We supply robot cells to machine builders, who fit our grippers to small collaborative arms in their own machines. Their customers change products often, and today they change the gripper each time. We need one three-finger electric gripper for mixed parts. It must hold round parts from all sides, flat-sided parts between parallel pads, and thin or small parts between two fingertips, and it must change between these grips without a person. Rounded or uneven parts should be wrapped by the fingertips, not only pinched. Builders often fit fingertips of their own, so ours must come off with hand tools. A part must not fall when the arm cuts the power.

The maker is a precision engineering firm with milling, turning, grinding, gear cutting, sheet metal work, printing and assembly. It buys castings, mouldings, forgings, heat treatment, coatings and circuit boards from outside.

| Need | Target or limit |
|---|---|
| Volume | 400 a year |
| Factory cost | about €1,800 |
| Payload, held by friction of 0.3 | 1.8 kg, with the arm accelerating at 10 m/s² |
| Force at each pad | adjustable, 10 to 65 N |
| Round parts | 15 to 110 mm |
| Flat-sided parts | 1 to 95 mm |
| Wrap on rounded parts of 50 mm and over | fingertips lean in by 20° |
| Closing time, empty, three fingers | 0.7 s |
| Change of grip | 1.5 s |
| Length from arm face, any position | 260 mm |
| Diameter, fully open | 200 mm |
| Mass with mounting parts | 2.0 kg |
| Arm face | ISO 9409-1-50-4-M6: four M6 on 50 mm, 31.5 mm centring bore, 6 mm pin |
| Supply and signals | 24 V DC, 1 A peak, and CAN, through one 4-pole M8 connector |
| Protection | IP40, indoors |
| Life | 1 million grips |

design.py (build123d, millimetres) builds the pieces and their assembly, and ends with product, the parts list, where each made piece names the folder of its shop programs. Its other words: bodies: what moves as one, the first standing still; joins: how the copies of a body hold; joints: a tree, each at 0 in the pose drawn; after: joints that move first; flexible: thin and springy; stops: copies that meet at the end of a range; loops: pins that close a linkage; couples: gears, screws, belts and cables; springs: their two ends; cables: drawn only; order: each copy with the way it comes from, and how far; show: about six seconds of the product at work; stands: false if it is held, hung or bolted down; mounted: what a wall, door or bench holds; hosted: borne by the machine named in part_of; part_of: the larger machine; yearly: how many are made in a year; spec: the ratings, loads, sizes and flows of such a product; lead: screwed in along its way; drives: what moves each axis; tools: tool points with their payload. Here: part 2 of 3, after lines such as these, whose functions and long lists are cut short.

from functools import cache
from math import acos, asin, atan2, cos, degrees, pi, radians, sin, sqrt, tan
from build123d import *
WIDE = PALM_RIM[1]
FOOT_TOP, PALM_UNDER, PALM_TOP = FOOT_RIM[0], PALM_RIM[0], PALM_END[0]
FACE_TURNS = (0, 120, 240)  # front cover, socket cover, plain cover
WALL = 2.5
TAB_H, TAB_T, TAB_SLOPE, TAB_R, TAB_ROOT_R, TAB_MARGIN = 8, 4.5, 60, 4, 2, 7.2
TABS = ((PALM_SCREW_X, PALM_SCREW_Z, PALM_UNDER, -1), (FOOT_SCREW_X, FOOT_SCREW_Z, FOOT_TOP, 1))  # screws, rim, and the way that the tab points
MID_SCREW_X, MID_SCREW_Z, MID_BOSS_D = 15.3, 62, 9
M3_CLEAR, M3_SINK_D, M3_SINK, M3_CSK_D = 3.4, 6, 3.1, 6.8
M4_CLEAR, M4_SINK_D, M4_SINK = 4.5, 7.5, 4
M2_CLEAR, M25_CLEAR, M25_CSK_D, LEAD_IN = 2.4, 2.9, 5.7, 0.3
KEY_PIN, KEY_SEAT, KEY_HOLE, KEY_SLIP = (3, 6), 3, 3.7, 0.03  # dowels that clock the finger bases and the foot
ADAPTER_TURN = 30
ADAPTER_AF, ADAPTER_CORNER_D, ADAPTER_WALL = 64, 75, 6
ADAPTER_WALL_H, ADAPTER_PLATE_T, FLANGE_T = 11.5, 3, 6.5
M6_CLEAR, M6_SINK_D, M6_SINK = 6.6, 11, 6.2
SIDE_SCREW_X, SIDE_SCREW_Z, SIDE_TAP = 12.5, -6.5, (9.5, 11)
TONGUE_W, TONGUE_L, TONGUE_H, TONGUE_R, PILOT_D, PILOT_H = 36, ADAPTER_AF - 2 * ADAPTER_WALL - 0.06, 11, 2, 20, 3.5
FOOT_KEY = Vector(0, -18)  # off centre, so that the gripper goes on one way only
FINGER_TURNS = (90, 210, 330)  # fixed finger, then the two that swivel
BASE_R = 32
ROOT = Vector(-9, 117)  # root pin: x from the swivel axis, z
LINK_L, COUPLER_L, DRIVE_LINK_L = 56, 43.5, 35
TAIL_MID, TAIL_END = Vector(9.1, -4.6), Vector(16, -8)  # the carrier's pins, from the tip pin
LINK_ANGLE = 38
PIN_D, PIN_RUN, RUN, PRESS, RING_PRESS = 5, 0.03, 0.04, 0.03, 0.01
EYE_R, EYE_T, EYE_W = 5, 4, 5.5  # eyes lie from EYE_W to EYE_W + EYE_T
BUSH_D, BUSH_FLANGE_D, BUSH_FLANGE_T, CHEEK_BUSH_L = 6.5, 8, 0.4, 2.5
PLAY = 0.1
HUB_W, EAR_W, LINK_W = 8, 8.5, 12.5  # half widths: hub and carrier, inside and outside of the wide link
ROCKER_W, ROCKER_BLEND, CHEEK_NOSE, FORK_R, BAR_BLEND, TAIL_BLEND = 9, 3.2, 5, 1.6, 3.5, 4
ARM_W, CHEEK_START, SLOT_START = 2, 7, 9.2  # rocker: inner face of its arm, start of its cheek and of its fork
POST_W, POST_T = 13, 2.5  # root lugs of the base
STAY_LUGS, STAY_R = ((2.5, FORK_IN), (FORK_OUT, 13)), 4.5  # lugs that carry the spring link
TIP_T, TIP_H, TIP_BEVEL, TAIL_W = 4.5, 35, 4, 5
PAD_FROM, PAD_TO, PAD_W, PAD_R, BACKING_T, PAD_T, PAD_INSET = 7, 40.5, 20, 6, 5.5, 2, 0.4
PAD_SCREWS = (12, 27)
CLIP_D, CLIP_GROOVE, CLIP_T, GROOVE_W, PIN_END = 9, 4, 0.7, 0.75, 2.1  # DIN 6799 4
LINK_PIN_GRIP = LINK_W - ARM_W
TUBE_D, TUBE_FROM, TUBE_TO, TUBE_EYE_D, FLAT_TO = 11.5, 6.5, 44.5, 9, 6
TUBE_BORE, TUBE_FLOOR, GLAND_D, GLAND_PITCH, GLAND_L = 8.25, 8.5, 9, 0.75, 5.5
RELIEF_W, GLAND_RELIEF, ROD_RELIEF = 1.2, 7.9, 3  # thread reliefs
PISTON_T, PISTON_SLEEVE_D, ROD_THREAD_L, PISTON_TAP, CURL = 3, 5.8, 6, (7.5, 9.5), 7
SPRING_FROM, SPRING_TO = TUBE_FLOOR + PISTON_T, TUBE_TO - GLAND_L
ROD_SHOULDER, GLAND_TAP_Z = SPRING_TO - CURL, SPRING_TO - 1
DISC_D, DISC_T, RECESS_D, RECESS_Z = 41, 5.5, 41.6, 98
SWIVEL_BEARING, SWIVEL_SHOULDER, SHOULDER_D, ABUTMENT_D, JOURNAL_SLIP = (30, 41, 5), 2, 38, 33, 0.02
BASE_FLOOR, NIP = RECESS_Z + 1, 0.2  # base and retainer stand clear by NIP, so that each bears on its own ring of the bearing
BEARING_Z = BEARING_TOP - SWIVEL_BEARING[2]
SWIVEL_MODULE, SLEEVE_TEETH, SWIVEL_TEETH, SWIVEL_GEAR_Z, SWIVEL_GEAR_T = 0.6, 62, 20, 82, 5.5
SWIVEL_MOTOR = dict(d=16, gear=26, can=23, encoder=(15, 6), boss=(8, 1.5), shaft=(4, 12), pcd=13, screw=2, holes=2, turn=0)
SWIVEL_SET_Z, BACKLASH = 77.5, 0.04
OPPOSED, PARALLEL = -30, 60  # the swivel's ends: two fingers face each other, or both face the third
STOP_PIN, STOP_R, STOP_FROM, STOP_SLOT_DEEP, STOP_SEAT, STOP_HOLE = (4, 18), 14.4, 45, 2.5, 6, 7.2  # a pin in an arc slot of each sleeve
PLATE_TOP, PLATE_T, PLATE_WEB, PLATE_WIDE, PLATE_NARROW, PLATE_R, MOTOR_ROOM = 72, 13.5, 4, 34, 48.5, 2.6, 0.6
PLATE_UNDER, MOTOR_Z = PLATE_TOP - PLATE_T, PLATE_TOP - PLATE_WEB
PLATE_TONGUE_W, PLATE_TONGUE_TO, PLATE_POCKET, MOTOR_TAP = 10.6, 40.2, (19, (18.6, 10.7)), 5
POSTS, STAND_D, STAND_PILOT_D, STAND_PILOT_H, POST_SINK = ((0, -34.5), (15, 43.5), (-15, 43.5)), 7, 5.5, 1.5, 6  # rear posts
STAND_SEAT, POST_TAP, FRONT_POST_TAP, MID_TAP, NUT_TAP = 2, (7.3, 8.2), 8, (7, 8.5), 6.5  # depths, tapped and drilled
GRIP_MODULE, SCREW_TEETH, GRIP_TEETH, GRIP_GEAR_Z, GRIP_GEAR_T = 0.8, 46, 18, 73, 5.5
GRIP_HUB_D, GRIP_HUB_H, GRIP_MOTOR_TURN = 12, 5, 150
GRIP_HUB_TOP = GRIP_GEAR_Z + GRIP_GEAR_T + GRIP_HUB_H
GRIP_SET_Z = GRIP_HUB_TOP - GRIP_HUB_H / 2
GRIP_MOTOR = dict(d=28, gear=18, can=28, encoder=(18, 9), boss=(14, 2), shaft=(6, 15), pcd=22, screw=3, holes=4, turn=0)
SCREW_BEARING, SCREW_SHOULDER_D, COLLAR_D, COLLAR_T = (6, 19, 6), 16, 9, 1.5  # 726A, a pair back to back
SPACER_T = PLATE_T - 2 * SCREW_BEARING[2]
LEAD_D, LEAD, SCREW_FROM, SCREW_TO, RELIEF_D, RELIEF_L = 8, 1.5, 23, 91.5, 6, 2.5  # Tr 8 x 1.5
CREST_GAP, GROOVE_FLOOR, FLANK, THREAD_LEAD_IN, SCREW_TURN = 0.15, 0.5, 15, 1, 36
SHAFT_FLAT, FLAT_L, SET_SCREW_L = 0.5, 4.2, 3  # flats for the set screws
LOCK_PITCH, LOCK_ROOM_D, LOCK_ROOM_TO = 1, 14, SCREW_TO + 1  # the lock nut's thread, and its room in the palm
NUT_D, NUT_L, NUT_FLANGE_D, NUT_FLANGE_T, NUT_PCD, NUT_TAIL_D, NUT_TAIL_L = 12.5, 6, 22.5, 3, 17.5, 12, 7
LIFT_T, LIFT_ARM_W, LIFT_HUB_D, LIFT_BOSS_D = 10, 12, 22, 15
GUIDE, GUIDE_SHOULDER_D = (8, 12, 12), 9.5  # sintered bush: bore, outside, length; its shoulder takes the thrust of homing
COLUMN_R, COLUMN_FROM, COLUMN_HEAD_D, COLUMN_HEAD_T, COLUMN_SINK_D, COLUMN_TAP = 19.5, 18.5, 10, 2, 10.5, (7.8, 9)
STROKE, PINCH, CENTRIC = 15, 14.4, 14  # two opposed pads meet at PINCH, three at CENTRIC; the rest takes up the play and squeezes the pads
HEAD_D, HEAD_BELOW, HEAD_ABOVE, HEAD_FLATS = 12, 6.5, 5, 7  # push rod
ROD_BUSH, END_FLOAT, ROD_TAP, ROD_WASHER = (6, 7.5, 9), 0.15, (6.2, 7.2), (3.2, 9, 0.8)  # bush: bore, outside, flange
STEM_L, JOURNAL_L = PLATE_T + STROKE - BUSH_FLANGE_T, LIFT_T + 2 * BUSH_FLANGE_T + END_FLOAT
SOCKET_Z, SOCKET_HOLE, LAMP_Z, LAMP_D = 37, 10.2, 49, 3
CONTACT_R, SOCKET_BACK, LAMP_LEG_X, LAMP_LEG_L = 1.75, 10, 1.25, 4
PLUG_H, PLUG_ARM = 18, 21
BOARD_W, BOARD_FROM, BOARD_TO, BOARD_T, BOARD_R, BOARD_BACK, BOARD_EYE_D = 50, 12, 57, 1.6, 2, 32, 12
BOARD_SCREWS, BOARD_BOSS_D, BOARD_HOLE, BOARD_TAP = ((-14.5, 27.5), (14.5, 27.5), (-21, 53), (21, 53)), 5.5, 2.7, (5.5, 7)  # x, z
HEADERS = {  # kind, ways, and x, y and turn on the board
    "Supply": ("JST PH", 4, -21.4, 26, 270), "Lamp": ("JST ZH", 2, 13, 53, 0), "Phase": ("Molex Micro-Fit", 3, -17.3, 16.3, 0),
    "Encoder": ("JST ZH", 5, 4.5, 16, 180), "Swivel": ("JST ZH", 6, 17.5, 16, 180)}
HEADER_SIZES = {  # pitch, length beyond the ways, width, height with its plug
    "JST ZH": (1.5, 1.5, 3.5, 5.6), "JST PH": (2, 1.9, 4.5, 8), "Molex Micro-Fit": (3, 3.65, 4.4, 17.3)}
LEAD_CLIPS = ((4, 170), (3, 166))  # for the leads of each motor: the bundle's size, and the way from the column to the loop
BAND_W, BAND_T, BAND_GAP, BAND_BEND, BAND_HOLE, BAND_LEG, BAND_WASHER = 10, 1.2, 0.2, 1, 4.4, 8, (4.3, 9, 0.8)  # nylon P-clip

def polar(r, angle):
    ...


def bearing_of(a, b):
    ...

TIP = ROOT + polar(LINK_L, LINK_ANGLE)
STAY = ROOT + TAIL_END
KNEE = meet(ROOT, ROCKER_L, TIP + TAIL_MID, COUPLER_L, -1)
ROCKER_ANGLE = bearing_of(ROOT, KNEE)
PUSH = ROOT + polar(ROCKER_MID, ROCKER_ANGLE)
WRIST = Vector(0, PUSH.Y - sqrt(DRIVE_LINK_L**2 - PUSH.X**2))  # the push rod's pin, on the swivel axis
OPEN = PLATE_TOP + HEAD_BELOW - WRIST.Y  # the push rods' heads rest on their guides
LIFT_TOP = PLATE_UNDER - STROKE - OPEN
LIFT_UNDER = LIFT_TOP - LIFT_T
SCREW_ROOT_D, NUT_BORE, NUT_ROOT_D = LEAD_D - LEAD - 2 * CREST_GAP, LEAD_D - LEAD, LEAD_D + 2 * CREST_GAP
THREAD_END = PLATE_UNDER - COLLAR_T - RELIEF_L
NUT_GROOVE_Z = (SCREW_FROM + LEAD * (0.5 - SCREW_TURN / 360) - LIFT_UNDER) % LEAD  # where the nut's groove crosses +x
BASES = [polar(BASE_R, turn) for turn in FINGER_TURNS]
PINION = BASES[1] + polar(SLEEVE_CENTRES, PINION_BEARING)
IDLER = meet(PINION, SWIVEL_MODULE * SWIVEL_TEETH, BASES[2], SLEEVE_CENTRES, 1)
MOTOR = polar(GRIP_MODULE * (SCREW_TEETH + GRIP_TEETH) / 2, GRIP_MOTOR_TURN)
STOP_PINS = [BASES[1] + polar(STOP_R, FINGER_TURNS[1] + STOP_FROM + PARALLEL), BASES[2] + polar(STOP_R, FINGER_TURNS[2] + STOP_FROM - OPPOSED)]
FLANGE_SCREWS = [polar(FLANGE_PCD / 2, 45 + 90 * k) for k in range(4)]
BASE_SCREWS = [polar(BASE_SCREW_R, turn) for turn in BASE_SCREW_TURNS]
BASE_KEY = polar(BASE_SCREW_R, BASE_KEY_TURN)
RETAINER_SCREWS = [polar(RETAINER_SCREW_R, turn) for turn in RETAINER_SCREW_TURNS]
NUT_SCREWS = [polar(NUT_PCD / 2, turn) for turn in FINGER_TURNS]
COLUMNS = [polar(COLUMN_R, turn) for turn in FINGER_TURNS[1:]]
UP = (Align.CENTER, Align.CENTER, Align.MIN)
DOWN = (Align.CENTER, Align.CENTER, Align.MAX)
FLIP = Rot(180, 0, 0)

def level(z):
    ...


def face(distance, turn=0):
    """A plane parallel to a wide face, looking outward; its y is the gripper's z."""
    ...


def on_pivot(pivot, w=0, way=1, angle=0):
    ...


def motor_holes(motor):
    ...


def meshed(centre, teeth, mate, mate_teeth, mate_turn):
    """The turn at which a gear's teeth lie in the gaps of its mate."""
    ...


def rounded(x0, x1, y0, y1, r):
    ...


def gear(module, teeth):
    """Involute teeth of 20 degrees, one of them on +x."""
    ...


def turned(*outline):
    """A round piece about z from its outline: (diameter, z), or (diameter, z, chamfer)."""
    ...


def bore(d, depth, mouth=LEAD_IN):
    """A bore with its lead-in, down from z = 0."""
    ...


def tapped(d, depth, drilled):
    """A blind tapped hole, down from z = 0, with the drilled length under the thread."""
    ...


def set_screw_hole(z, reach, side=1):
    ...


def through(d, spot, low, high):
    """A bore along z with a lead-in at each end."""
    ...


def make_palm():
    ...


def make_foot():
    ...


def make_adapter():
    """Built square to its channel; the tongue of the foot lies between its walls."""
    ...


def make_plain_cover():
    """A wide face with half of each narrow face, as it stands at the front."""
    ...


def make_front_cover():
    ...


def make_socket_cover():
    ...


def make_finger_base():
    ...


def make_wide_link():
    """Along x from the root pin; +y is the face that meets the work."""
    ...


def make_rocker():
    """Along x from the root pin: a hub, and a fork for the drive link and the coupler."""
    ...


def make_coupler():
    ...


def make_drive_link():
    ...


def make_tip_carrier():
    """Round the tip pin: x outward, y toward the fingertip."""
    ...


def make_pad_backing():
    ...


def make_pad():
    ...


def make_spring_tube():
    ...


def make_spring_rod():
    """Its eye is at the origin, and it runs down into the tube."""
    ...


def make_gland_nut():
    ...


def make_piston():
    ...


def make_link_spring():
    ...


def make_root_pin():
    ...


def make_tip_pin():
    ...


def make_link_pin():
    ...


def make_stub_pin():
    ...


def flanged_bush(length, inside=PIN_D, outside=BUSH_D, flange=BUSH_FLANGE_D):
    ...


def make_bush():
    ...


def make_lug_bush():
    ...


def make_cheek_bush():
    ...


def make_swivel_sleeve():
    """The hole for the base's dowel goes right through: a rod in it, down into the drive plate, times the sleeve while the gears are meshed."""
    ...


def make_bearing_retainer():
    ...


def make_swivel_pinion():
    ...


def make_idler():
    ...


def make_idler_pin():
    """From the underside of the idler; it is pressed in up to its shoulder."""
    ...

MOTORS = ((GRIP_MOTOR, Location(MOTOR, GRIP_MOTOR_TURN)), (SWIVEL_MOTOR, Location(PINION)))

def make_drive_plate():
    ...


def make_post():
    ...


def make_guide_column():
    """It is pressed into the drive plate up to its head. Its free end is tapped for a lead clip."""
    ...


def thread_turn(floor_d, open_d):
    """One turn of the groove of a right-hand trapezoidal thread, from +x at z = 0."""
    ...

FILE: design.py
def make_lead_screw():
    collar, journal = PLATE_UNDER - COLLAR_T, SCREW_BEARING[0]
    with BuildPart() as screw:
        add(turned((0, SCREW_FROM), (LEAD_D, SCREW_FROM, THREAD_LEAD_IN), (LEAD_D, THREAD_END), (RELIEF_D, THREAD_END), (RELIEF_D, collar), (COLLAR_D, collar),
                   (COLLAR_D, PLATE_UNDER), (journal, PLATE_UNDER), (journal, SCREW_TO, 0.5), (0, SCREW_TO)))
        with Locations((journal - SHAFT_FLAT, 0, GRIP_SET_Z)):
            Box(journal, journal, FLAT_L, mode=Mode.SUBTRACT)
        groove = thread_turn(SCREW_ROOT_D, LEAD_D + 0.4)
        for k in range(-1, int((THREAD_END - SCREW_FROM) / LEAD) + 1):
            add(Pos(0, 0, SCREW_FROM + k * LEAD) * groove, mode=Mode.SUBTRACT)
    return screw.part


def make_bearing_spacer():
    """Picked to match the plate's shoulder, so that the lock nut's pull goes through the inner rings and not the balls."""
    return turned((SCREW_BEARING[0] + PLAY, 0), (COLLAR_D, 0), (COLLAR_D, SPACER_T), (SCREW_BEARING[0] + PLAY, SPACER_T))


def make_lead_nut():
    end = -NUT_FLANGE_T - NUT_TAIL_L
    with BuildPart() as nut:
        add(turned((NUT_BORE, end, THREAD_LEAD_IN), (NUT_TAIL_D, end, LEAD_IN), (NUT_TAIL_D, -NUT_FLANGE_T), (NUT_FLANGE_D, -NUT_FLANGE_T, LEAD_IN), (NUT_FLANGE_D, 0),
                   (NUT_D - RUN, 0), (NUT_D - RUN, NUT_L, LEAD_IN), (NUT_BORE, NUT_L, THREAD_LEAD_IN)))
        groove = thread_turn(NUT_ROOT_D, NUT_BORE - 0.4)
        for k in range(int(end / LEAD) - 2, int(NUT_L / LEAD) + 1):
            add(Pos(0, 0, NUT_GROOVE_Z + k * LEAD) * groove, mode=Mode.SUBTRACT)
        with Locations(*NUT_SCREWS):
            Hole(M25_CLEAR / 2, NUT_FLANGE_T)
    return nut.part


def make_lift_plate():
    with BuildPart() as plate:
        with BuildSketch() as outline:
            Circle(LIFT_HUB_D / 2)
            with PolarLocations(BASE_R / 2, 3, FINGER_TURNS[0]):
                SlotCenterToCenter(BASE_R, LIFT_ARM_W)
            with Locations(*COLUMNS):
                Circle(LIFT_BOSS_D / 2)
            fillet([v for v in outline.vertices() if Vector(v).length < BASE_R], BAR_BLEND)
        extrude(amount=LIFT_T)
        with Locations(*COLUMNS):
            Cylinder(LIFT_BOSS_D / 2, 2 * GUIDE[2] - LIFT_T, align=DOWN)
        for spot in COLUMNS:
            add(through(GUIDE[1], spot, LIFT_T - 2 * GUIDE[2], LIFT_T), mode=Mode.SUBTRACT)
        for spot in BASES:
            add(through(ROD_BUSH[1], spot, 0, LIFT_T), mode=Mode.SUBTRACT)
        with Locations(FLIP):
            add(bore(NUT_D, LIFT_T), mode=Mode.SUBTRACT)
        with Locations(*NUT_SCREWS), Locations(FLIP):
            add(tapped(2.5, NUT_TAP, LIFT_T), mode=Mode.SUBTRACT)
    return plate.part


def make_rod_bush():
    return flanged_bush(EYE_T, *ROD_BUSH)


def make_push_rod():
    """Its pin is at the origin, along y. It slides in its guide and turns with the finger; a screw and washer on its end pull it back."""
    shoulder, journal = -HEAD_BELOW - STEM_L, ROD_BUSH[0] - PLAY
    end = shoulder - JOURNAL_L
    with BuildPart() as rod:
        add(turned((0, end), (journal, end, LEAD_IN), (journal, shoulder), (GUIDE[0] - RUN, shoulder, LEAD_IN), (GUIDE[0] - RUN, -HEAD_BELOW),
                   (HEAD_D, -HEAD_BELOW), (HEAD_D, HEAD_ABOVE, 1), (0, HEAD_ABOVE)))
        with Locations(*((0, side * (TAIL_W + HEAD_D / 2), -HEAD_FLATS) for side in (-1, 1))):
            Box(HEAD_D, HEAD_D, 2 * HEAD_D, align=UP, mode=Mode.SUBTRACT)
        with Locations(Plane.XZ.offset(-TAIL_W)), Locations(FLIP):
            add(bore(PIN_D, 2 * TAIL_W), mode=Mode.SUBTRACT)
        with Locations(Pos(0, 0, end) * FLIP):
            add(tapped(3, *ROD_TAP), mode=Mode.SUBTRACT)
    return rod.part


def grip_gear(teeth, boss):
    with BuildPart() as wheel:
        with BuildSketch(level(GRIP_GEAR_Z)):
            add(gear(GRIP_MODULE, teeth))
        extrude(amount=GRIP_GEAR_T)
        with Locations((0, 0, GRIP_HUB_TOP)):
            Cylinder(GRIP_HUB_D / 2, GRIP_HUB_H, align=DOWN)
        if boss:  # it bears on the inner ring of the upper bearing
            with Locations((0, 0, PLATE_TOP)):
                Cylinder(COLLAR_D / 2, GRIP_GEAR_Z - PLATE_TOP, align=UP)
        Hole(SCREW_BEARING[0] / 2, 2 * GRIP_HUB_TOP)
        add(set_screw_hole(GRIP_SET_Z, GRIP_HUB_D), mode=Mode.SUBTRACT)
    return wheel.part


def make_screw_gear():
    return grip_gear(SCREW_TEETH, True)


def make_grip_pinion():
    return grip_gear(GRIP_TEETH, False)


def make_board():
    with BuildPart() as board:
        with BuildSketch():
            add(rounded(-BOARD_W / 2, BOARD_W / 2, BOARD_FROM, BOARD_TO, BOARD_R))
            with Locations(*BOARD_SCREWS):
                Circle(BOARD_HOLE / 2, mode=Mode.SUBTRACT)
            with Locations((0, SOCKET_Z)):
                Circle(BOARD_EYE_D / 2, mode=Mode.SUBTRACT)
        extrude(amount=BOARD_T)
    return board.part


# ---------------------------------------------------------------- bought parts
def hex_socket(af, top, depth):
    with BuildPart(mode=Mode.PRIVATE) as room:
        with BuildSketch(level(top)):
            RegularPolygon(af / 2, 6, major_radius=False)
        extrude(amount=-depth)
    return room.part


@cache
def cap_screw(d, length):
    head, key = {2: (3.8, 1.5), 2.5: (4.5, 2), 3: (5.5, 2.5), 4: (7, 3), 6: (10, 5)}[d]
    with BuildPart() as screw:
        add(turned((0, -length), (d, -length, 0.12 * d), (d, 0), (head, 0), (head, d, 0.09 * d), (0, d)))
        add(hex_socket(key, d, 0.55 * d), mode=Mode.SUBTRACT)
    return screw.part


@cache
def sunk_screw(d, length):
    head, key = {2.5: (5.6, 1.5), 3: (6.72, 2)}[d]
    with BuildPart() as screw:
        add(turned((0, -length), (d, -length, 0.1 * d), (d, (d - head) / 2), (head, 0), (0, 0)))
        add(hex_socket(key, 0, 0.44 * d), mode=Mode.SUBTRACT)
    return screw.part


@cache
def set_screw():
    with BuildPart() as screw:
        add(turned((0, -SET_SCREW_L), (3, -SET_SCREW_L, 0.36), (3, 0), (0, 0)))
        add(hex_socket(1.5, 0, 1.5), mode=Mode.SUBTRACT)
    return screw.part


def hex_nut(af, d, height):
    with BuildPart() as nut:
        with BuildSketch():
            RegularPolygon(af / 2, 6, major_radius=False)
            Circle(d / 2, mode=Mode.SUBTRACT)
        extrude(amount=height)
    return nut.part


def make_lock_nut():
    """ISO 7040 M6: a hexagon, and the collar that holds its nylon ring."""
    with BuildPart() as nut:
        add(hex_nut(10, 6, 5.2))
        add(turned((6, 5.2), (9.4, 5.2), (9.4, 7, 0.7), (6, 7)))
    return nut.part


def dowel(d, length):
    return turned((0, 0), (d, 0, LEAD_IN), (d, length, LEAD_IN), (0, length))


def washer(inside, outside, thickness):
    return turned((inside, 0), (outside, 0), (outside, thickness), (inside, thickness))


def p_clip(d):
    """Its screw is at the origin; the bundle runs along y through the loop, which lies toward -x."""
    r, bend = (d + BAND_T) / 2, BAND_BEND + BAND_T / 2
    loop, upper, end = Vector(-BAND_LEG - d / 2, r + BAND_T / 2), 1.5 * BAND_T + BAND_GAP, BAND_W / 2
    fall = degrees(asin((loop.Y - upper - bend) / (r + bend)))
    knee = loop + polar(r + bend, -fall)
    with BuildPart() as band:
        with BuildLine(Plane.XZ) as path:
            Line((end, BAND_T / 2), (loop.X, BAND_T / 2))
            CenterArc((loop.X, loop.Y), r, -90, -270 - fall)
            CenterArc((knee.X, knee.Y), bend, 180 - fall, 90 + fall)
            Line((knee.X, upper), (end, upper))
        with BuildSketch(Plane(origin=(end, 0, BAND_T / 2), x_dir=(0, 1, 0), z_dir=(-1, 0, 0))):
            Rectangle(BAND_W, BAND_T)
        sweep(path=path.line)
        Hole(BAND_HOLE / 2)
        fillet(band.edges().filter_by(Axis.Z).group_by(Axis.X)[-1], 0.4 * BAND_W)
    return band.part


def make_clip():
    """It opens toward +x."""
    with BuildPart() as clip:
        with BuildSketch():
            Circle(CLIP_D / 2)
            Circle(CLIP_GROOVE / 2, mode=Mode.SUBTRACT)
            Polygon((0, -1.65), (1.6, -1.65), (5, -2.5), (5, 2.5), (1.6, 1.65), (0, 1.65), align=None, mode=Mode.SUBTRACT)
            with PolarLocations(2.1, 2, 120, 240):
                Circle(1, mode=Mode.SUBTRACT)
        extrude(amount=CLIP_T)
    return clip.part


def ring(inside, outside, width):
    return turned((inside, 0, 0.15), (outside, 0, 0.15), (outside, width, 0.15), (inside, width, 0.15))


def inner_ring(size):
    return ring(size[0], size[0] + (size[1] - size[0]) * 0.32, size[2])


def outer_ring(size):
    return ring(size[0] + (size[1] - size[0]) * 0.32 + 0.4, size[1], size[2])


def motor_length(motor):
    return motor["gear"] + motor["can"] + motor["encoder"][1]


def motor_case(motor):
    """Gearhead, motor and encoder cap; the flange lies on z = 0."""
    d, gear_end, can_end = motor["d"], -motor["gear"], -motor["gear"] - motor["can"]
    (cap, _), (boss, boss_h), shaft = motor["encoder"], motor["boss"], motor["shaft"][0] + 0.1
    with BuildPart() as case:
        add(turned((0, -motor_length(motor)), (cap, -motor_length(motor), 0.8), (cap, can_end), (d - 0.4, can_end, 0.5), (d - 0.4, gear_end), (d, gear_end), (d, 0, LEAD_IN),
                   (boss - RUN, 0), (boss - RUN, boss_h, LEAD_IN), (shaft, boss_h), (shaft, -5), (0, -5)))
        with Locations(*motor_holes(motor)):
            Hole(motor["screw"] / 2, MOTOR_TAP)
    return case.part


def motor_shaft(motor):
    d, length = motor["shaft"]
    with BuildPart() as shaft:
        add(turned((0, -5), (d - 0.02, -5), (d - 0.02, length, LEAD_IN), (0, length)))
        with Locations((d - SHAFT_FLAT, 0, length)):
            Box(d, d, length - 4, align=DOWN, mode=Mode.SUBTRACT)
    return shaft.part


def make_socket():
    """M8 round socket, 4 contacts, fitted from behind; its flange's seat lies on z = 0."""
    with BuildPart() as socket:
        add(turned((0, -7), (10, -7), (10, -2), (13, -2), (13, 0), (10, 0), (10, 8, 0.4), (8, 8), (8, 1), (0, 1)))
        with Locations((0, 0, -7)), PolarLocations(CONTACT_R, 4, 45):
            Cylinder(0.7, SOCKET_BACK - 7, align=DOWN)
    return socket.part


def make_plug():
    """Moulded M8 elbow plug; its cable leaves along +x."""
    with BuildPart() as plug:
        add(turned((0, 0), (8, 0, 0.4), (8, 7), (10, 7), (10, 11, 0.4), (9, 11), (9, PLUG_H + 4.5, 2), (0, PLUG_H + 4.5)))
        with Locations(Location((0, 0, PLUG_H), (0, 90, 0))):
            add(turned((0, 0), (8.6, 0), (8.6, 12, 0.5), (7.4, 12), (6.4, PLUG_ARM), (0, PLUG_ARM)))
    return plug.part


def make_lamp():
    with BuildPart() as lamp:
        add(turned((0, 0), (3.8, 0), (3.8, 1), (LAMP_D - RUN, 1), (LAMP_D - RUN, 3.66), (0, 3.66)))
        with Locations((0, 0, 3.66)):
            Sphere(LAMP_D / 2 - RUN)
        with Locations((-LAMP_LEG_X, 0), (LAMP_LEG_X, 0)):
            Box(0.5, 0.5, LAMP_LEG_L, align=DOWN)
    return lamp.part


def header(name):
    kind, ways = HEADERS[name][:2]
    pitch, ends, width, height = HEADER_SIZES[kind]
    with BuildPart() as pair:
        Box(ways * pitch + ends, width, 0.65 * height, align=UP)
        Box(ways * pitch + ends - 1.4, width - 1, height, align=UP)
    return pair.part


# ---------------------------------------------------------------- places
HANG = Location((0, 0, TIP.Y + PAD_TO), (0, 180, 0))
FINGERS = [HANG * Rot(0, 0, turn) * Pos(BASE_R, 0) for turn in FINGER_TURNS]
SIDES = [finger * Plane.XZ.location for finger in FINGERS]  # x outward, y along the gripper, z = w
FACES = [HANG * face(WIDE, turn).location for turn in FACE_TURNS]
ADAPTER = HANG * Rot(0, 0, ADAPTER_TURN)
SOCKET = FACES[1] * Pos(0, SOCKET_Z, -WALL)
PLUG = SOCKET * Location((0, 0, 1), -90)
LAMP = FACES[1] * Pos(0, LAMP_Z, -WALL - 1)
BOARD = FACES[1] * Location((0, 0, BOARD_BACK - WIDE), (0, 180, 0))
HEADER_PLACES = {name: BOARD * Location((x, y, BOARD_T), turn) for name, (_, _, x, y, turn) in HEADERS.items()}
KNUCKLE, HEEL = TIP + TAIL_MID, TIP + TAIL_END
SPRING_LINK = Location((STAY.X, STAY.Y, -EYE_W - EYE_T / 2), LINK_ANGLE) * Rot(0, 90, 0)
PINION_TURN = meshed(PINION, SWIVEL_TEETH, BASES[1], SLEEVE_TEETH, FINGER_TURNS[1])
IDLER_TURN = meshed(IDLER, SWIVEL_TEETH, PINION, SWIVEL_TEETH, PINION_TURN)
SWIVEL_SHAFT = HANG * Location(PINION, PINION_TURN + 180)
GRIP_SHAFT = HANG * Location(MOTOR, meshed(MOTOR, GRIP_TEETH, Vector(), SCREW_TEETH, SCREW_TURN) + 7 * 360 / GRIP_TEETH)  # its set screw points outward
LEAD_SCREW = HANG * Rot(0, 0, SCREW_TURN)
ROOT_PINS = [s * on_pivot(ROOT, angle=ROCKER_ANGLE + 180) for s in SIDES]
ROD_ENDS = [finger * Pos(0, 0, LIFT_TOP + BUSH_FLANGE_T - JOURNAL_L) * FLIP for finger in FINGERS]
COLUMN_ENDS = [HANG * Location((spot.X, spot.Y, COLUMN_FROM), turn + 180) * FLIP for spot, (_, turn) in zip(COLUMNS, LEAD_CLIPS)]

# In each finger: the body that carries it, the pivot, the w of the face that it lies on, and the way that it points
BUSHES = [("link", ROOT, EAR_W, 1), ("link", ROOT, -EAR_W, -1), ("link", TIP, EAR_W, 1), ("link", TIP, -EAR_W, -1),
          ("coupler", KNEE, EYE_W, 1), ("coupler", KNUCKLE, EYE_W, 1), ("drive link", PUSH, EYE_W, 1), ("drive link", WRIST, EYE_W, 1),
          ("tube", STAY, -EYE_W, -1), ("rod", HEEL, -EYE_W, -1)]
CHEEK_BUSHES = [("rocker", PUSH, LINK_W, -1), ("rocker", PUSH, ARM_W, 1), ("rocker", KNEE, LINK_W, -1), ("rocker", KNEE, ARM_W, 1),
                ("base", STAY, -STAY_LUGS[0][0], -1), ("base", STAY, -STAY_LUGS[1][1], 1)]
STUB_PINS = [("tip", KNUCKLE, 0, 1), ("tip", HEEL, 0, -1), ("push rod", WRIST, 0, 1)]
LINK_PINS = [("rocker", PUSH, LINK_W), ("rocker", KNEE, LINK_W), ("base", STAY, -STAY_LUGS[0][0])]
CLIPS = [("rocker", ROOT, POST_W + POST_T, 1, 120), ("rocker", ROOT, -POST_W - POST_T, -1, 120), ("tip", TIP, LINK_W, 1, 150), ("tip", TIP, -LINK_W, -1, 150),
         ("tip", KNUCKLE, EYE_W + EYE_T, 1, 0), ("tip", HEEL, -EYE_W - EYE_T, -1, 30), ("rocker", PUSH, LINK_W, 1, 90), ("rocker", PUSH, ARM_W, -1, 60),
         ("rocker", KNEE, LINK_W, 1, 20), ("rocker", KNEE, ARM_W, -1, 20), ("base", STAY, -STAY_LUGS[0][0], 1, 160), ("base", STAY, -STAY_LUGS[1][1], -1, 110),
         ("push rod", WRIST, EYE_W + EYE_T, 1, 0)]  # and the angle from which it is pushed on


def set_screw_place(shaft, z, d):
    return shaft * Location((d / 2 - SHAFT_FLAT + SET_SCREW_L, 0, z), (0, 90, 0))


def at(frame, *point):
    return list((frame * Pos(*point)).position)


def way(frame, *direction):
    return list(((frame * Pos(*direction)).position - frame.position).normalized())


if __name__ == "__main__":
    base, link, rocker, coupler, drive_link, carrier = make_finger_base(), make_wide_link(), make_rocker(), make_coupler(), make_drive_link(), make_tip_carrier()
    backing, pad, tube, rod, gland, piston, spring = make_pad_backing(), make_pad(), make_spring_tube(), make_spring_rod(), make_gland_nut(), make_piston(), make_link_spring()
    root_pin, tip_pin, link_pin, stub_pin, clip = make_root_pin(), make_tip_pin(), make_link_pin(), make_stub_pin(), make_clip()
    bush, lug_bush, sleeve, push_rod, post, guide = make_bush(), make_lug_bush(), make_swivel_sleeve(), make_push_rod(), make_post(), ring(*GUIDE)
    cheek_bush, rod_bush, column, retainer, key_pin = make_cheek_bush(), make_rod_bush(), make_guide_column(), make_bearing_retainer(), dowel(*KEY_PIN)
    swivel_rings, screw_rings = [(inner_ring(size), outer_ring(size)) for size in (SWIVEL_BEARING, SCREW_BEARING)]
    swivel_seats = [finger * Pos(0, 0, BEARING_Z) for finger in FINGERS[1:]]
    screw_seats = [HANG * Pos(0, 0, z) for z in (PLATE_TOP - SCREW_BEARING[2], PLATE_UNDER)]
    motor_faces = [HANG * Pos(0, 0, MOTOR_Z) * place for _, place in MOTORS]
    assembly = Compound(children=[
        HANG * make_palm(),  # Palm-1
        HANG * make_foot(),  # Foot-1
        ADAPTER * make_adapter(),  # Adapter-1
        HANG * make_front_cover(),  # Front cover-1
        HANG * Rot(0, 0, FACE_TURNS[1]) * make_socket_cover(),  # Socket cover-1
        HANG * Rot(0, 0, FACE_TURNS[2]) * make_plain_cover(),  # Plain cover-1
        *[f * Pos(side * x, z, -M3_SINK) * cap_screw(3, 6) for x, z, *_ in TABS for f in FACES for side in (-1, 1)],  # Tab screw
        *[FACES[0] * Pos(side * MID_SCREW_X, MID_SCREW_Z, -M3_SINK) * cap_screw(3, 12) for side in (-1, 1)],  # Cover screw
        *[ADAPTER * face(ADAPTER_AF / 2 - M4_SINK, turn).location * Pos(side * SIDE_SCREW_X, SIDE_SCREW_Z) * cap_screw(4, 10) for turn in (0, 180) for side in (-1, 1)],  # Side screw

        *[ADAPTER * Pos(spot.X, spot.Y, -ADAPTER_WALL_H - M6_SINK) * cap_screw(6, 10) for spot in FLANGE_SCREWS],  # Flange screw
        *[finger * base for finger in FINGERS],  # Finger base
        *[finger * Pos(spot.X, spot.Y, PALM_TOP - M3_SINK) * cap_screw(3, 8) for finger in FINGERS for spot in BASE_SCREWS],  # Base screw
        *[finger * Pos(BASE_KEY.X, BASE_KEY.Y, BASE_FLOOR + KEY_SEAT) * FLIP * key_pin for finger in FINGERS],  # Key pin
        ADAPTER * Pos(FOOT_KEY.X, FOOT_KEY.Y, KEY_SEAT - TONGUE_H) * FLIP * key_pin,  # Key pin-4
        *[s * on_pivot(ROOT, angle=LINK_ANGLE) * link for s in SIDES],  # Wide link
        *[s * on_pivot(ROOT, angle=ROCKER_ANGLE) * rocker for s in SIDES],  # Rocker
        *[s * on_pivot(KNEE, EYE_W, angle=bearing_of(KNEE, KNUCKLE)) * coupler for s in SIDES],  # Coupler
        *[s * on_pivot(WRIST, EYE_W, angle=bearing_of(WRIST, PUSH)) * drive_link for s in SIDES],  # Drive link
        *[s * on_pivot(TIP) * carrier for s in SIDES],  # Tip carrier
        *[s * on_pivot(TIP) * Rot(0, -90, 0) * backing for s in SIDES],  # Pad backing
        *[s * on_pivot(TIP) * Rot(0, -90, 0) * Pos(0, 0, BACKING_T) * pad for s in SIDES],  # Pad
        *[s * on_pivot(TIP) * Location((TIP_T - 0.04, y, 0), (0, 90, 0)) * sunk_screw(3, 8) for s in SIDES for y in PAD_SCREWS],  # Pad screw
        *[s * SPRING_LINK * tube for s in SIDES],  # Spring tube
        *[s * SPRING_LINK * Pos(0, 0, LINK_L) * rod for s in SIDES],  # Spring rod
        *[s * SPRING_LINK * Pos(0, 0, TUBE_TO) * gland for s in SIDES],  # Gland nut
        *[s * SPRING_LINK * Pos(0, 0, TUBE_FLOOR) * piston for s in SIDES],  # Piston
        *[s * SPRING_LINK * Pos(0, 0, SPRING_FROM) * spring for s in SIDES],  # Link spring
        *[place * root_pin for place in ROOT_PINS],  # Root pin
        *[s * on_pivot(TIP) * tip_pin for s in SIDES],  # Tip pin
        *[s * on_pivot(pivot, w, side) * stub_pin for s in SIDES for _, pivot, w, side in STUB_PINS],  # Stub pin
        *[s * on_pivot(pivot, w - LINK_PIN_GRIP / 2) * link_pin for s in SIDES for _, pivot, w in LINK_PINS],  # Link pin
        *[s * on_pivot(pivot, w + side * PLAY, side, angle + 180) * clip for s in SIDES for _, pivot, w, side, angle in CLIPS],  # Clip
        *[s * on_pivot(pivot, w, side) * bush for s in SIDES for _, pivot, w, side in BUSHES],  # Bush
        *[s * on_pivot(pivot, w, side) * cheek_bush for s in SIDES for _, pivot, w, side in CHEEK_BUSHES],  # Cheek bush
        SWIVEL_SHAFT * Pos(0, 0, PALM_UNDER) * cheek_bush,  # Cheek bush
        *[s * on_pivot(ROOT, side * POST_W, side) * lug_bush for s in SIDES for side in (1, -1)],  # Lug bush
        *[finger * sleeve for finger in FINGERS[1:]],  # Swivel sleeve
        *[seat * swivel_rings[0] for seat in swivel_seats],  # Swivel bearing inner
        *[seat * swivel_rings[1] for seat in swivel_seats],  # Swivel bearing outer
        *[finger * Pos(0, 0, PALM_UNDER) * retainer for finger in FINGERS[1:]],  # Bearing retainer
        *[finger * Pos(spot.X, spot.Y, PALM_UNDER + 0.05) * FLIP * sunk_screw(2.5, 8) for finger in FINGERS[1:] for spot in RETAINER_SCREWS],  # Retainer screw
        SWIVEL_SHAFT * make_swivel_pinion(),  # Swivel pinion-1
        HANG * Location((IDLER.X, IDLER.Y, SWIVEL_GEAR_Z), IDLER_TURN) * make_idler(),  # Idler-1
        HANG * Pos(IDLER.X, IDLER.Y, SWIVEL_GEAR_Z) * make_idler_pin(),  # Idler pin-1
        motor_faces[1] * motor_case(SWIVEL_MOTOR),  # Swivel motor-1
        SWIVEL_SHAFT * Pos(0, 0, MOTOR_Z) * motor_shaft(SWIVEL_MOTOR),  # Swivel motor shaft-1
        *[motor_faces[1] * Pos(spot.X, spot.Y, PLATE_WEB) * cap_screw(2, 8) for spot in motor_holes(SWIVEL_MOTOR)],  # Swivel motor screw
        HANG * make_drive_plate(),  # Drive plate-1
        *[HANG * Pos(*spot, PLATE_TOP) * post for spot in POSTS],  # Post
        *[HANG * Pos(spot.X, spot.Y, PLATE_TOP - STOP_SEAT) * dowel(*STOP_PIN) for spot in STOP_PINS],  # Stop pin
        HANG * Pos(*POSTS[0], PALM_TOP - M3_SINK) * cap_screw(3, 35),  # Palm screw-1
        *[HANG * Pos(*spot, PLATE_UNDER + POST_SINK) * FLIP * cap_screw(3, 30) for spot in POSTS[1:]],  # Post screw
        *[finger * Pos(0, 0, PLATE_TOP - GUIDE[2]) * guide for finger in FINGERS],  # Guide bush
        *[HANG * Pos(spot.X, spot.Y, LIFT_TOP - k * GUIDE[2]) * guide for spot in COLUMNS for k in (1, 2)],  # Guide bush
        *[HANG * Pos(spot) * column for spot in COLUMNS],  # Guide column
        *[finger * Pos(0, 0, WRIST.Y) * push_rod for finger in FINGERS],  # Push rod
        *[finger * place * rod_bush for finger in FINGERS for place in (Pos(0, 0, LIFT_UNDER), Pos(0, 0, LIFT_TOP) * FLIP)],  # Rod bush
        *[end * washer(*ROD_WASHER) for end in ROD_ENDS],  # Rod washer
        *[end * Pos(0, 0, ROD_WASHER[2]) * cap_screw(3, 6) for end in ROD_ENDS],  # Rod screw
        HANG * Pos(0, 0, LIFT_UNDER) * make_lift_plate(),  # Lift plate-1
        HANG * Pos(0, 0, LIFT_UNDER) * make_lead_nut(),  # Lead nut-1
        *[HANG * Pos(spot.X, spot.Y, LIFT_UNDER - NUT_FLANGE_T) * FLIP * cap_screw(2.5, 8) for spot in NUT_SCREWS],  # Nut screw
        LEAD_SCREW * make_lead_screw(),  # Lead screw-1
        *[seat * screw_rings[0] for seat in screw_seats],  # Screw bearing inner
        *[seat * screw_rings[1] for seat in screw_seats],  # Screw bearing outer
        LEAD_SCREW * Pos(0, 0, PLATE_UNDER + SCREW_BEARING[2]) * make_bearing_spacer(),  # Bearing spacer-1
        LEAD_SCREW * make_screw_gear(),  # Screw gear-1
        HANG * Pos(0, 0, GRIP_HUB_TOP) * make_lock_nut(),  # Lock nut-1
        GRIP_SHAFT * make_grip_pinion(),  # Grip pinion-1
        *[set_screw_place(shaft, GRIP_SET_Z, SCREW_BEARING[0]) * set_screw() for shaft in (LEAD_SCREW, GRIP_SHAFT)],  # Set screw
        set_screw_place(SWIVEL_SHAFT, SWIVEL_SET_Z, SWIVEL_MOTOR["shaft"][0]) * set_screw(),  # Set screw-3
        *[set_screw_place(place, 0, PIN_D) * set_screw() for place in ROOT_PINS],  # Set screw
        motor_faces[0] * motor_case(GRIP_MOTOR),  # Grip motor-1
        GRIP_SHAFT * Pos(0, 0, MOTOR_Z) * motor_shaft(GRIP_MOTOR),  # Grip motor shaft-1
        *[motor_faces[0] * Pos(spot.X, spot.Y, PLATE_WEB - 0.04) * sunk_screw(3, 8) for spot in motor_holes(GRIP_MOTOR)],  # Grip motor screw
        COLUMN_ENDS[0] * p_clip(LEAD_CLIPS[0][0]),  # Grip lead clip-1
        COLUMN_ENDS[1] * p_clip(LEAD_CLIPS[1][0]),  # Swivel lead clip-1
        *[end * Pos(0, 0, 2 * BAND_T + BAND_GAP) * washer(*BAND_WASHER) for end in COLUMN_ENDS],  # Lead clip washer
        *[end * Pos(0, 0, 2 * BAND_T + BAND_GAP + BAND_WASHER[2]) * cap_screw(4, 10) for end in COLUMN_ENDS],  # Lead clip screw
        BOARD * make_board(),  # Board-1
        *[BOARD * Pos(x, y, BOARD_T) * cap_screw(2.5, 6) for x, y in BOARD_SCREWS],  # Board screw
        HEADER_PLACES["Supply"] * header("Supply"),  # Supply header-1
        HEADER_PLACES["Lamp"] * header("Lamp"),  # Lamp header-1
        HEADER_PLACES["Phase"] * header("Phase"),  # Phase header-1
        HEADER_PLACES["Encoder"] * header("Encoder"),  # Encoder header-1
        HEADER_PLACES["Swivel"] * header("Swivel"),  # Swivel header-1
        SOCKET * make_socket(),  # Socket-1
        SOCKET * Pos(0, 0, WALL) * hex_nut(12, 10, 2.5),  # Socket nut-1
        PLUG * make_plug(),  # Plug-1
        LAMP * make_lamp(),  # Lamp-1
    ])


# ---------------------------------------------------------------- the product
def copies(name, first, last=None):
    return [f"{name}-{n}" for n in range(first, (last or first) + 1)]


def of_finger(k, name, table, body):
    """The copies of a piece that finger k has on that body, by their places in the table."""
    return [f"{name}-{k * len(table) + i + 1}" for i, row in enumerate(table) if row[0] == body]


def put(names, frame=None, *direction, travel=15):
    step = {"put": [names] if isinstance(names, str) else names}
    return step if frame is None else {**step, "from": way(frame, *direction), "travel": travel}


def finger_bodies(k):
    n = k + 1
    own = {"base": [f"Finger base-{n}", f"Key pin-{n}", *copies("Base screw", 3 * k + 1, 3 * n), *copies("Lug bush", 2 * k + 1, 2 * n)],
           "rocker": [f"Rocker-{n}", f"Root pin-{n}", f"Set screw-{3 + n}"], "link": [f"Wide link-{n}"], "coupler": [f"Coupler-{n}"], "drive link": [f"Drive link-{n}"],
           "tip": [f"Tip carrier-{n}", f"Pad backing-{n}", f"Pad-{n}", f"Tip pin-{n}", *copies("Pad screw", 2 * k + 1, 2 * n)],
           "tube": [f"Spring tube-{n}", f"Gland nut-{n}", f"Link spring-{n}"], "rod": [f"Spring rod-{n}", f"Piston-{n}"],
           "push rod": [f"Push rod-{n}", f"Rod washer-{n}", f"Rod screw-{n}"]}
    if k:
        own["base"] += [f"Swivel sleeve-{k}", f"Swivel bearing inner-{k}"]
    tables = (*PRESSED, ("Link pin", LINK_PINS), ("Clip", CLIPS))
    return {f"{body} {n}": names + [c for name, table in tables for c in of_finger(k, name, table, body)] for body, names in own.items() if k or body != "base"}


def pose(grip=0, swivel=0, curl=0):
    """The two driven axes, and the spring links. A link leaves its stop when the work pushes the wide link, or presses with over 38 N on the root of the pad;
    at the full 65 N the outer four fifths of the pad stay upright."""
    return {"grip": grip, "swivel": swivel, **{f"curl {n}": curl for n in (1, 2, 3)}}


def others(joint, **values):
    return {name: value for name, value in pose(**values).items() if name != joint}


def base_of(k):
    return f"base {k + 1}" if k else "frame"


def about_z(name, on, moves, spot=Vector(), z=PLATE_TOP, **more):
    return {"name": name, "type": "hinge", "on": on, "moves": moves, "at": at(HANG, spot.X, spot.Y, z), "axis": way(HANG, 0, 0, 1), **more}


def about_pin(k, pivot, w):
    return {"at": at(SIDES[k], pivot.X, pivot.Y, w), "axis": way(SIDES[k], 0, 0, 1)}


def finger_joints(k):
    n, eye = k + 1, EYE_W + EYE_T / 2
    hinges = (("rocker", base_of(k), "rocker", ROOT, 0), ("root", base_of(k), "link", ROOT, 0), ("tip", f"link {n}", "tip", TIP, 0), ("knee", f"rocker {n}", "coupler", KNEE, eye),
              ("push", f"rocker {n}", "drive link", PUSH, eye), ("stay", base_of(k), "tube", STAY, -eye))
    line = SIDES[k] * SPRING_LINK
    return [*({"name": f"{name} {n}", "type": "hinge", "on": on, "moves": f"{moves} {n}", **about_pin(k, pivot, w)} for name, on, moves, pivot, w in hinges),
            about_z(f"push rod {n}", "lift", f"push rod {n}", BASES[k], LIFT_UNDER + LIFT_T / 2),
            {"name": f"curl {n}", "type": "slide", "on": f"tube {n}", "moves": f"rod {n}", "at": at(line, 0, 0, TUBE_TO), "axis": way(line, 0, 0, 1), "range": [0, CURL], "after": others(f"curl {n}", grip=8)}]


def finger_loops(k):
    n, eye = k + 1, EYE_W + EYE_T / 2
    return [{"between": [f"{a} {n}", f"{b} {n}"], **about_pin(k, pivot, w)} for a, b, pivot, w in (("drive link", "push rod", WRIST, eye), ("coupler", "tip", KNUCKLE, eye), ("rod", "tip", HEEL, -eye))]


def finger_joins(k):
    n = k + 1
    seats = {"base": "Finger base", "rocker": "Rocker", "link": "Wide link", "coupler": "Coupler", "drive link": "Drive link", "tip": "Tip carrier", "tube": "Spring tube", "rod": "Spring rod",
             "push rod": "Push rod"}
    return [*([f"{name}-{k * len(table) + i + 1}", f"{seats[row[0]]}-{n}", "press"] for name, table in PRESSED for i, row in enumerate(table)),
            *([c, f"Finger base-{n}", "press"] for c in (f"Key pin-{n}", *copies("Lug bush", 2 * k + 1, 2 * n))), [f"Tip pin-{n}", f"Tip carrier-{n}", "press"],
            *([c, "Lift plate-1", "press"] for c in copies("Rod bush", 2 * k + 1, 2 * n)),
            [f"Guide bush-{n}", "Drive plate-1", "press"], [f"Pad-{n}", f"Pad backing-{n}", "glue"]]


def finger_steps(k):
    """The groups of a finger that are built on the bench, and the steps that mount them."""
    n, s, line = k + 1, SIDES[k], SIDES[k] * SPRING_LINK
    pressed = lambda body: [put(f"{name}-{k * len(table) + i + 1}", s, 0, 0, -row[3], travel=18 if table is STUB_PINS else 5) for name, table in PRESSED for i, row in enumerate(table) if row[0] == body]
    clips = lambda pivot: [put(f"Clip-{k * len(CLIPS) + i + 1}", s, polar(1, row[4]), travel=6) for i, row in enumerate(CLIPS) if row[1] == pivot]
    link_pin = lambda i, side: [put(f"Link pin-{k * len(LINK_PINS) + i + 1}", s, 0, 0, side, travel=18), *clips(LINK_PINS[i][1])]
    group = lambda name, *steps: {"group": f"{name} {n}", "steps": list(steps)}
    bench = [
        group("drive link", put(f"Drive link-{n}"), *pressed("drive link")),
        group("push rod", put(f"Push rod-{n}"), *pressed("push rod"), put(f"@drive link {n}", s, 0, 0, 1), *clips(WRIST)),
        # The flanged bushes of a fork go in from inside, pushed by an anvil that reaches into the gap.
        group("base", put(f"Finger base-{n}"), put(f"Lug bush-{2 * k + 1}", s, 0, 0, -1, travel=4), put(f"Lug bush-{2 * n}", s, 0, 0, 1, travel=4), *pressed("base"),
              put(f"Key pin-{n}", HANG, 0, 0, -1)),
        group("tube", put(f"Spring tube-{n}"), *pressed("tube")),
        group("spring link", put(f"Spring rod-{n}"), *pressed("rod"), put(f"Gland nut-{n}", line, 0, 0, -1, travel=25), put(f"Link spring-{n}", line, 0, 0, -1, travel=20),
              put(f"Piston-{n}", line, 0, 0, -1, travel=25), put(f"@tube {n}", line, 0, 0, -1, travel=40)),
        group("coupler", put(f"Coupler-{n}"), *pressed("coupler")),
        group("wide link", put(f"Wide link-{n}"), *pressed("link")),
        group("rocker", put(f"Rocker-{n}"), *pressed("rocker")),
        group("finger", put(f"Tip carrier-{n}"), *pressed("tip"),
              put(f"@wide link {n}", s, polar(1, LINK_ANGLE + 180), travel=20), put(f"Tip pin-{n}", s, 0, 0, 1, travel=30), *clips(TIP),
              put(f"Pad backing-{n}", s, -1, 0, 0), put(copies("Pad screw", 2 * k + 1, 2 * n), s, 1, 0, 0), put(f"Pad-{n}", s, -1, 0, 0),
              put(f"@coupler {n}", s, 0, 0, 1), *clips(KNUCKLE), put(f"@spring link {n}", s, 0, 0, -1), *clips(HEEL),
              put(f"@rocker {n}", s, 0, -1, 0, travel=25), *link_pin(1, 1))]
    below = [put(f"@push rod {n}", HANG, 0, 0, 1, travel=75), put(f"Rod washer-{n}", HANG, 0, 0, -1), put(f"Rod screw-{n}", HANG, 0, 0, -1),
             put(f"@base {n}", HANG, 0, 0, 1, travel=30), put(copies("Base screw", 3 * k + 1, 3 * n), HANG, 0, 0, 1, travel=30)]
    above = [put(f"@finger {n}", HANG, 0, 0, 1, travel=25), put(f"Root pin-{n}", s, 0, 0, 1, travel=35), *clips(ROOT), put(f"Set screw-{3 + n}", ROOT_PINS[k], 1, 0, 0, travel=6),
             *link_pin(0, 1), *link_pin(2, -1)]
    return bench, below, above


def cover_step(name, k):
    """In from the side below its place, then up behind the palm's tab."""
    down = Vector(way(HANG, 0, 0, -1)) * (TAB_H + 0.5)
    return {"put": [name], "path": [list(down), list(Vector(way(FACES[k], 0, 0, 1)) * 40)]}


def made(folder, material, finish, **more):
    return {"folder": folder, "material": material, "finish": finish, **more}


def thread(male, d, pitch, z0, z1, spot=Vector()):
    return {"male": male, "d": d, "pitch": pitch, "from": [spot.X, spot.Y, z0], "to": [spot.X, spot.Y, z1]}


def lead(d, colour, *points):
    return {"d": d, "finish": f"{colour} rubber", "through": [["frame", at(frame, point), way(frame, direction)] for frame, point, direction in points]}


def contact(name, n):
    """Where a core enters the plug of a header; n counts its ways from 0."""
    kind, ways = HEADERS[name][:2]
    pitch, _, _, height = HEADER_SIZES[kind]
    return HEADER_PLACES[name], (pitch * (n - (ways - 1) / 2), 0, height), (0, 0, -1)


def station(x, y, z, heading, fall=0):
    """A place on the way of a bundle of leads, which runs along its x."""
    return HANG * Location((x, y, z), heading) * Rot(0, fall, 0)


def bundled(stations, core=Vector()):
    return [(place, (0, core.X, core.Y), (1, 0, 0)) for place in stations]


def from_motor(k, spot, heading, along):
    """Out of the encoder cap of motor k, and through its clip."""
    d, turn = LEAD_CLIPS[k]
    outlet, loop = spot + polar(MOTORS[k][0]["encoder"][0] / 2, heading), COLUMNS[k] + polar(BAND_LEG + d / 2, turn)
    places = ((outlet, heading), *((loop + polar(side * BAND_W / 2, turn + along), turn + along) for side in (-1, 1)))
    return [station(place.X, place.Y, COLUMN_FROM - BAND_T - d / 2, angle) for place, angle in places]


# The service loops lie in the foot, away from the lift plate and the screw
GRIP_LOOP = [*from_motor(0, MOTOR, 256, 90), station(-19, -26, 10.5, 345, 20), station(0, -20, 6.5, 50), station(-2, -4, 6, 125)]
PHASE_RISE, ENCODER_RISE = [station(-6, 9, 11, 100, -25)], [station(-2, 8, 6, 55, -10), station(8, 11, 10.5, 335, -25)]
SWIVEL_LOOP = [*from_motor(1, PINION, 42, -90), station(16, 5, 11.5, 10, 35), station(31, -6, 6.5, 275), station(21, -23, 7, 185), station(9, -14, 6.5, 100, -5), station(14, -3, 11.5, 25, -40)]

AL, STRONG_AL, STAINLESS, PIN_STEEL = "aluminium 6061-T6", "aluminium 7075-T6", "stainless steel 303", "stainless steel 420"
SILVER, BLACK = "natural anodised aluminium", "black anodised"
GRIP_UNIT = "brushless planetary gear motor 28 mm, 24 V 70 W, 8:1, 2200 rpm without load, 0.35 N m, 0.42 N m peak, with absolute magnetic encoder"
SWIVEL_UNIT = "planetary gear motor 16 mm, 24 V 3 W, 256:1, 47 rpm without load, 0.3 N m, 0.45 N m peak, with encoder"
THRUST_UNIT = "angular contact ball bearing 726A, 6 x 19 x 6, 30 degrees"
RING_UNIT = "crossed roller bearing, 30 x 41 x 5"
SOCKET_UNIT = "M8 panel socket with its nut, 4 contacts, 30 V, 3 A"
PRESSED = (("Bush", BUSHES), ("Cheek bush", CHEEK_BUSHES), ("Stub pin", STUB_PINS))
PINION_BUSH = f"Cheek bush-{3 * len(CHEEK_BUSHES) + 1}"
SWIVEL_RATIO, GRIP_RATED, GRIP_PEAK = SLEEVE_TEETH / SWIVEL_TEETH, 1100, 1330
STEPS = [finger_steps(k) for k in range(3)]
ABOVE, BELOW = (HANG, 0, 0, 1), (HANG, 0, 0, -1)
SHUT = OPEN + STROKE

product = {
    "name": "Three-finger adaptive electric gripper",
    "yearly": 400,
    "pieces": {
        "Palm": made("palm", AL, SILVER), "Foot": made("foot", AL, SILVER), "Adapter": made("adapter", AL, SILVER),
        "Front cover": made("front_cover", AL, BLACK), "Socket cover": made("socket_cover", AL, BLACK), "Plain cover": made("plain_cover", AL, BLACK),
        "Finger base": made("finger_base", STRONG_AL, SILVER), "Wide link": made("wide_link", STRONG_AL, BLACK), "Rocker": made("rocker", STRONG_AL, SILVER),
        "Coupler": made("coupler", STRONG_AL, BLACK), "Drive link": made("drive_link", STRONG_AL, BLACK), "Tip carrier": made("tip_carrier", STRONG_AL, SILVER),
        "Pad backing": made("pad_backing", AL, BLACK), "Pad": made("pad", "rubber NBR", "black rubber"),
        "Spring tube": made("spring_tube", STRONG_AL, BLACK, threads=[thread(False, GLAND_D, GLAND_PITCH, TUBE_TO, GLAND_TAP_Z)]),
        "Spring rod": made("spring_rod", "free-cutting steel 11SMnPb30", "blackened steel", threads=[thread(True, 4, 0.7, ROD_SHOULDER - LINK_L - ROD_THREAD_L, ROD_SHOULDER - LINK_L - RELIEF_W)]),
        "Gland nut": made("gland_nut", "brass C360", "brass", threads=[thread(True, GLAND_D, GLAND_PITCH, -GLAND_L, -RELIEF_W)]),
        "Piston": made("piston", "brass C360", "brass", threads=[thread(False, 4, 0.7, ROD_SHOULDER - TUBE_FLOOR, ROD_SHOULDER - TUBE_FLOOR - PISTON_TAP[0])]),
        "Link spring": made("link_spring", "spring steel", "steel"),
        "Root pin": made("root_pin", PIN_STEEL, "stainless steel"), "Tip pin": made("tip_pin", PIN_STEEL, "stainless steel"),
        "Stub pin": made("stub_pin", PIN_STEEL, "stainless steel"), "Link pin": made("link_pin", PIN_STEEL, "stainless steel"),
        "Swivel sleeve": made("swivel_sleeve", STRONG_AL, "hard anodised aluminium"), "Swivel pinion": made("swivel_pinion", STAINLESS, "stainless steel"),
        "Idler": made("idler", "phosphor bronze", "bronze"), "Idler pin": made("idler_pin", STAINLESS, "stainless steel"),
        "Drive plate": made("drive_plate", AL, SILVER), "Post": made("post", AL, SILVER), "Lift plate": made("lift_plate", STRONG_AL, SILVER),
        "Push rod": made("push_rod", STAINLESS, "stainless steel"), "Guide column": made("guide_column", PIN_STEEL, "stainless steel"),
        "Bearing retainer": made("bearing_retainer", STRONG_AL, SILVER),
        "Lead screw": made("lead_screw", STAINLESS, "stainless steel", threads=[thread(True, SCREW_BEARING[0], LOCK_PITCH, SCREW_TO, GRIP_HUB_TOP - 0.5)]),
        "Lead nut": made("lead_nut", "phosphor bronze", "bronze"), "Bearing spacer": made("bearing_spacer", STAINLESS, "stainless steel"),
        "Bush": made("bush", "phosphor bronze", "bronze"), "Lug bush": made("lug_bush", "phosphor bronze", "bronze"),
        "Cheek bush": made("cheek_bush", "phosphor bronze", "bronze"), "Rod bush": made("rod_bush", "phosphor bronze", "bronze"),
        "Screw gear": made("screw_gear", "alloy steel 42CrMo4", "blackened steel"), "Grip pinion": made("grip_pinion", "alloy steel 42CrMo4", "blackened steel"),
        "Board": made("board", "FR4", "green"),
        "Tab screw": {"bought": "ISO4762 M3x6", "finish": "stainless steel"}, "Cover screw": {"bought": "ISO4762 M3x12", "finish": "stainless steel"},
        "Side screw": {"bought": "ISO4762 M4x10", "finish": "stainless steel"}, "Flange screw": {"bought": "ISO4762 M6x10", "hosted": True},
        "Base screw": {"bought": "ISO4762 M3x8", "finish": "stainless steel"}, "Pad screw": {"bought": "ISO10642 M3x8", "finish": "stainless steel"},
        "Palm screw": {"bought": "ISO4762 M3x35", "finish": "stainless steel"}, "Post screw": {"bought": "ISO4762 M3x30"},
        "Nut screw": {"bought": "ISO4762 M2.5x8"}, "Board screw": {"bought": "ISO4762 M2.5x6"},
        "Grip motor screw": {"bought": "ISO10642 M3x8"}, "Swivel motor screw": {"bought": "ISO4762 M2x8"},
        "Retainer screw": {"bought": "ISO10642 M2.5x8"}, "Rod screw": {"bought": "ISO4762 M3x6"},
        "Rod washer": {"bought": "large washer ISO7093 M3, 9 x 0.8", "material": "steel", "finish": "zinc steel", "grams": 0.35},
        "Lead clip screw": {"bought": "ISO4762 M4x10"}, "Lead clip washer": {"bought": "ISO7089 M4"},
        **{f"{name} lead clip": {"bought": f"nylon P-clip {d} mm, 10 wide, M4, black", "material": "PA6", "finish": "black plastic", "grams": 0.5, "flexible": True}
           for name, (d, _) in zip(("Grip", "Swivel"), LEAD_CLIPS)},
        "Set screw": {"bought": "ISO4026 M3x3"}, "Lock nut": {"bought": "ISO7040 M6"}, "Clip": {"bought": "DIN6799 4", "finish": "stainless steel"},
        "Stop pin": {"bought": "hardened dowel pin 4 m6 x 18, steel, ISO 8734", "material": "hardened steel, 60 HRC", "finish": "ground steel", "grams": 1.8},
        "Key pin": {"bought": "hardened dowel pin 3 m6 x 6, steel, ISO 8734", "material": "hardened steel, 60 HRC", "finish": "ground steel", "grams": 0.33},
        "Guide bush": {"bought": "sintered bronze bush 8 x 12 x 12", "material": "sintered bronze", "finish": "bronze", "grams": 5},
        "Screw bearing inner": {"bought": THRUST_UNIT, "material": "bearing steel", "finish": "ground steel", "grams": 2.5},
        "Screw bearing outer": {"bought": THRUST_UNIT, "material": "bearing steel", "finish": "ground steel", "grams": 5.5},
        "Swivel bearing inner": {"bought": RING_UNIT, "material": "bearing steel", "finish": "ground steel", "grams": 7},
        "Swivel bearing outer": {"bought": RING_UNIT, "material": "bearing steel", "finish": "ground steel", "grams": 14},
        "Grip motor": {"bought": GRIP_UNIT, "material": "steel", "finish": "steel", "grams": 150, "threads": [thread(False, 3, 0.5, 0, -MOTOR_TAP, spot) for spot in motor_holes(GRIP_MOTOR)]},
        "Grip motor shaft": {"bought": GRIP_UNIT, "material": "steel C45", "finish": "steel", "grams": 4},
        "Swivel motor": {"bought": SWIVEL_UNIT, "material": "steel", "finish": "steel", "grams": 55, "threads": [thread(False, 2, 0.4, 0, -MOTOR_TAP, spot) for spot in motor_holes(SWIVEL_MOTOR)]},
        "Swivel motor shaft": {"bought": SWIVEL_UNIT, "material": "steel C45", "finish": "steel", "grams": 2},
        "Socket": {"bought": SOCKET_UNIT, "material": "brass, nickel plated", "finish": "nickel", "grams": 5.8, "threads": [thread(True, 10, 0.75, 0, 8), thread(False, 8, 1, 1, 8)]},
        "Socket nut": {"bought": SOCKET_UNIT, "material": "brass, nickel plated", "finish": "nickel", "grams": 1, "threads": [thread(False, 10, 0.75, 0, 2.5)]},
        "Plug": {"bought": "moulded circular cable plug M8 A, 4 pins, angled, 30 V, 3 A", "material": "TPU", "finish": "black plastic", "grams": 6, "threads": [thread(True, 8, 1, 0, 7)]},
        "Lamp": {"bought": "LED 3", "finish": "#19c3d6 plastic"},
        **{f"{name} header": {"bought": f"{kind} header with its keyed plug, {ways} ways", "material": "PA66", "finish": "white plastic", "grams": 0.5} for name, (kind, ways, *_) in HEADERS.items()},
    },
    "bodies": {
        "frame": ["Palm-1"],
        "lift": ["Lift plate-1", "Lead nut-1", *copies("Nut screw", 1, 3), *copies("Rod bush", 1, 6), *copies("Guide bush", 4, 7)],
        "screw": ["Lead screw-1", "Screw gear-1", "Set screw-1", "Lock nut-1", "Bearing spacer-1", *copies("Screw bearing inner", 1, 2)],
        "grip shaft": ["Grip motor shaft-1", "Grip pinion-1", "Set screw-2"],
        "swivel shaft": ["Swivel motor shaft-1", "Swivel pinion-1", "Set screw-3"],
        "idler": ["Idler-1"],
        **{body: names for k in range(3) for body, names in finger_bodies(k).items()},
    },
    # Screws, set screws, gland nuts and pistons go in with medium thread locker.
    "joins": [
        *(join for k in range(3) for join in finger_joins(k)),
        *([f"Swivel bearing outer-{n}", "Palm-1", "press"] for n in (1, 2)), *([f"Screw bearing outer-{n}", "Drive plate-1", "press"] for n in (1, 2)),
        [PINION_BUSH, "Palm-1", "press"], ["Idler pin-1", "Palm-1", "press"], ["Lamp-1", "Socket cover-1", "glue"],
        *([pin, "Drive plate-1", "press"] for pin in (*copies("Stop pin", 1, 2), *copies("Guide column", 1, 2))), ["Key pin-4", "Foot-1", "press"],
        *([bush, "Lift plate-1", "press"] for bush in copies("Guide bush", 4, 7)),
        *([f"{name} header-1", "Board-1", "solder"] for name in HEADERS),
    ],
    "joints": [
        {"name": "grip", "type": "slide", "on": "frame", "moves": "lift", "at": at(HANG, 0, 0, LIFT_TOP), "axis": way(HANG, 0, 0, 1), "range": [OPEN, SHUT], "after": others("grip", swivel=OPPOSED)},
        about_z("swivel", "frame", "base 2", BASES[1], RECESS_Z, range=[OPPOSED, PARALLEL], after=others("swivel")),
        about_z("counter swivel", "frame", "base 3", BASES[2], RECESS_Z),
        about_z("screw", "frame", "screw"), about_z("grip shaft", "frame", "grip shaft", MOTOR, MOTOR_Z),
        about_z("swivel shaft", "frame", "swivel shaft", PINION, MOTOR_Z), about_z("idler", "frame", "idler", IDLER, SWIVEL_GEAR_Z),
        *(joint for k in range(3) for joint in finger_joints(k)),
    ],
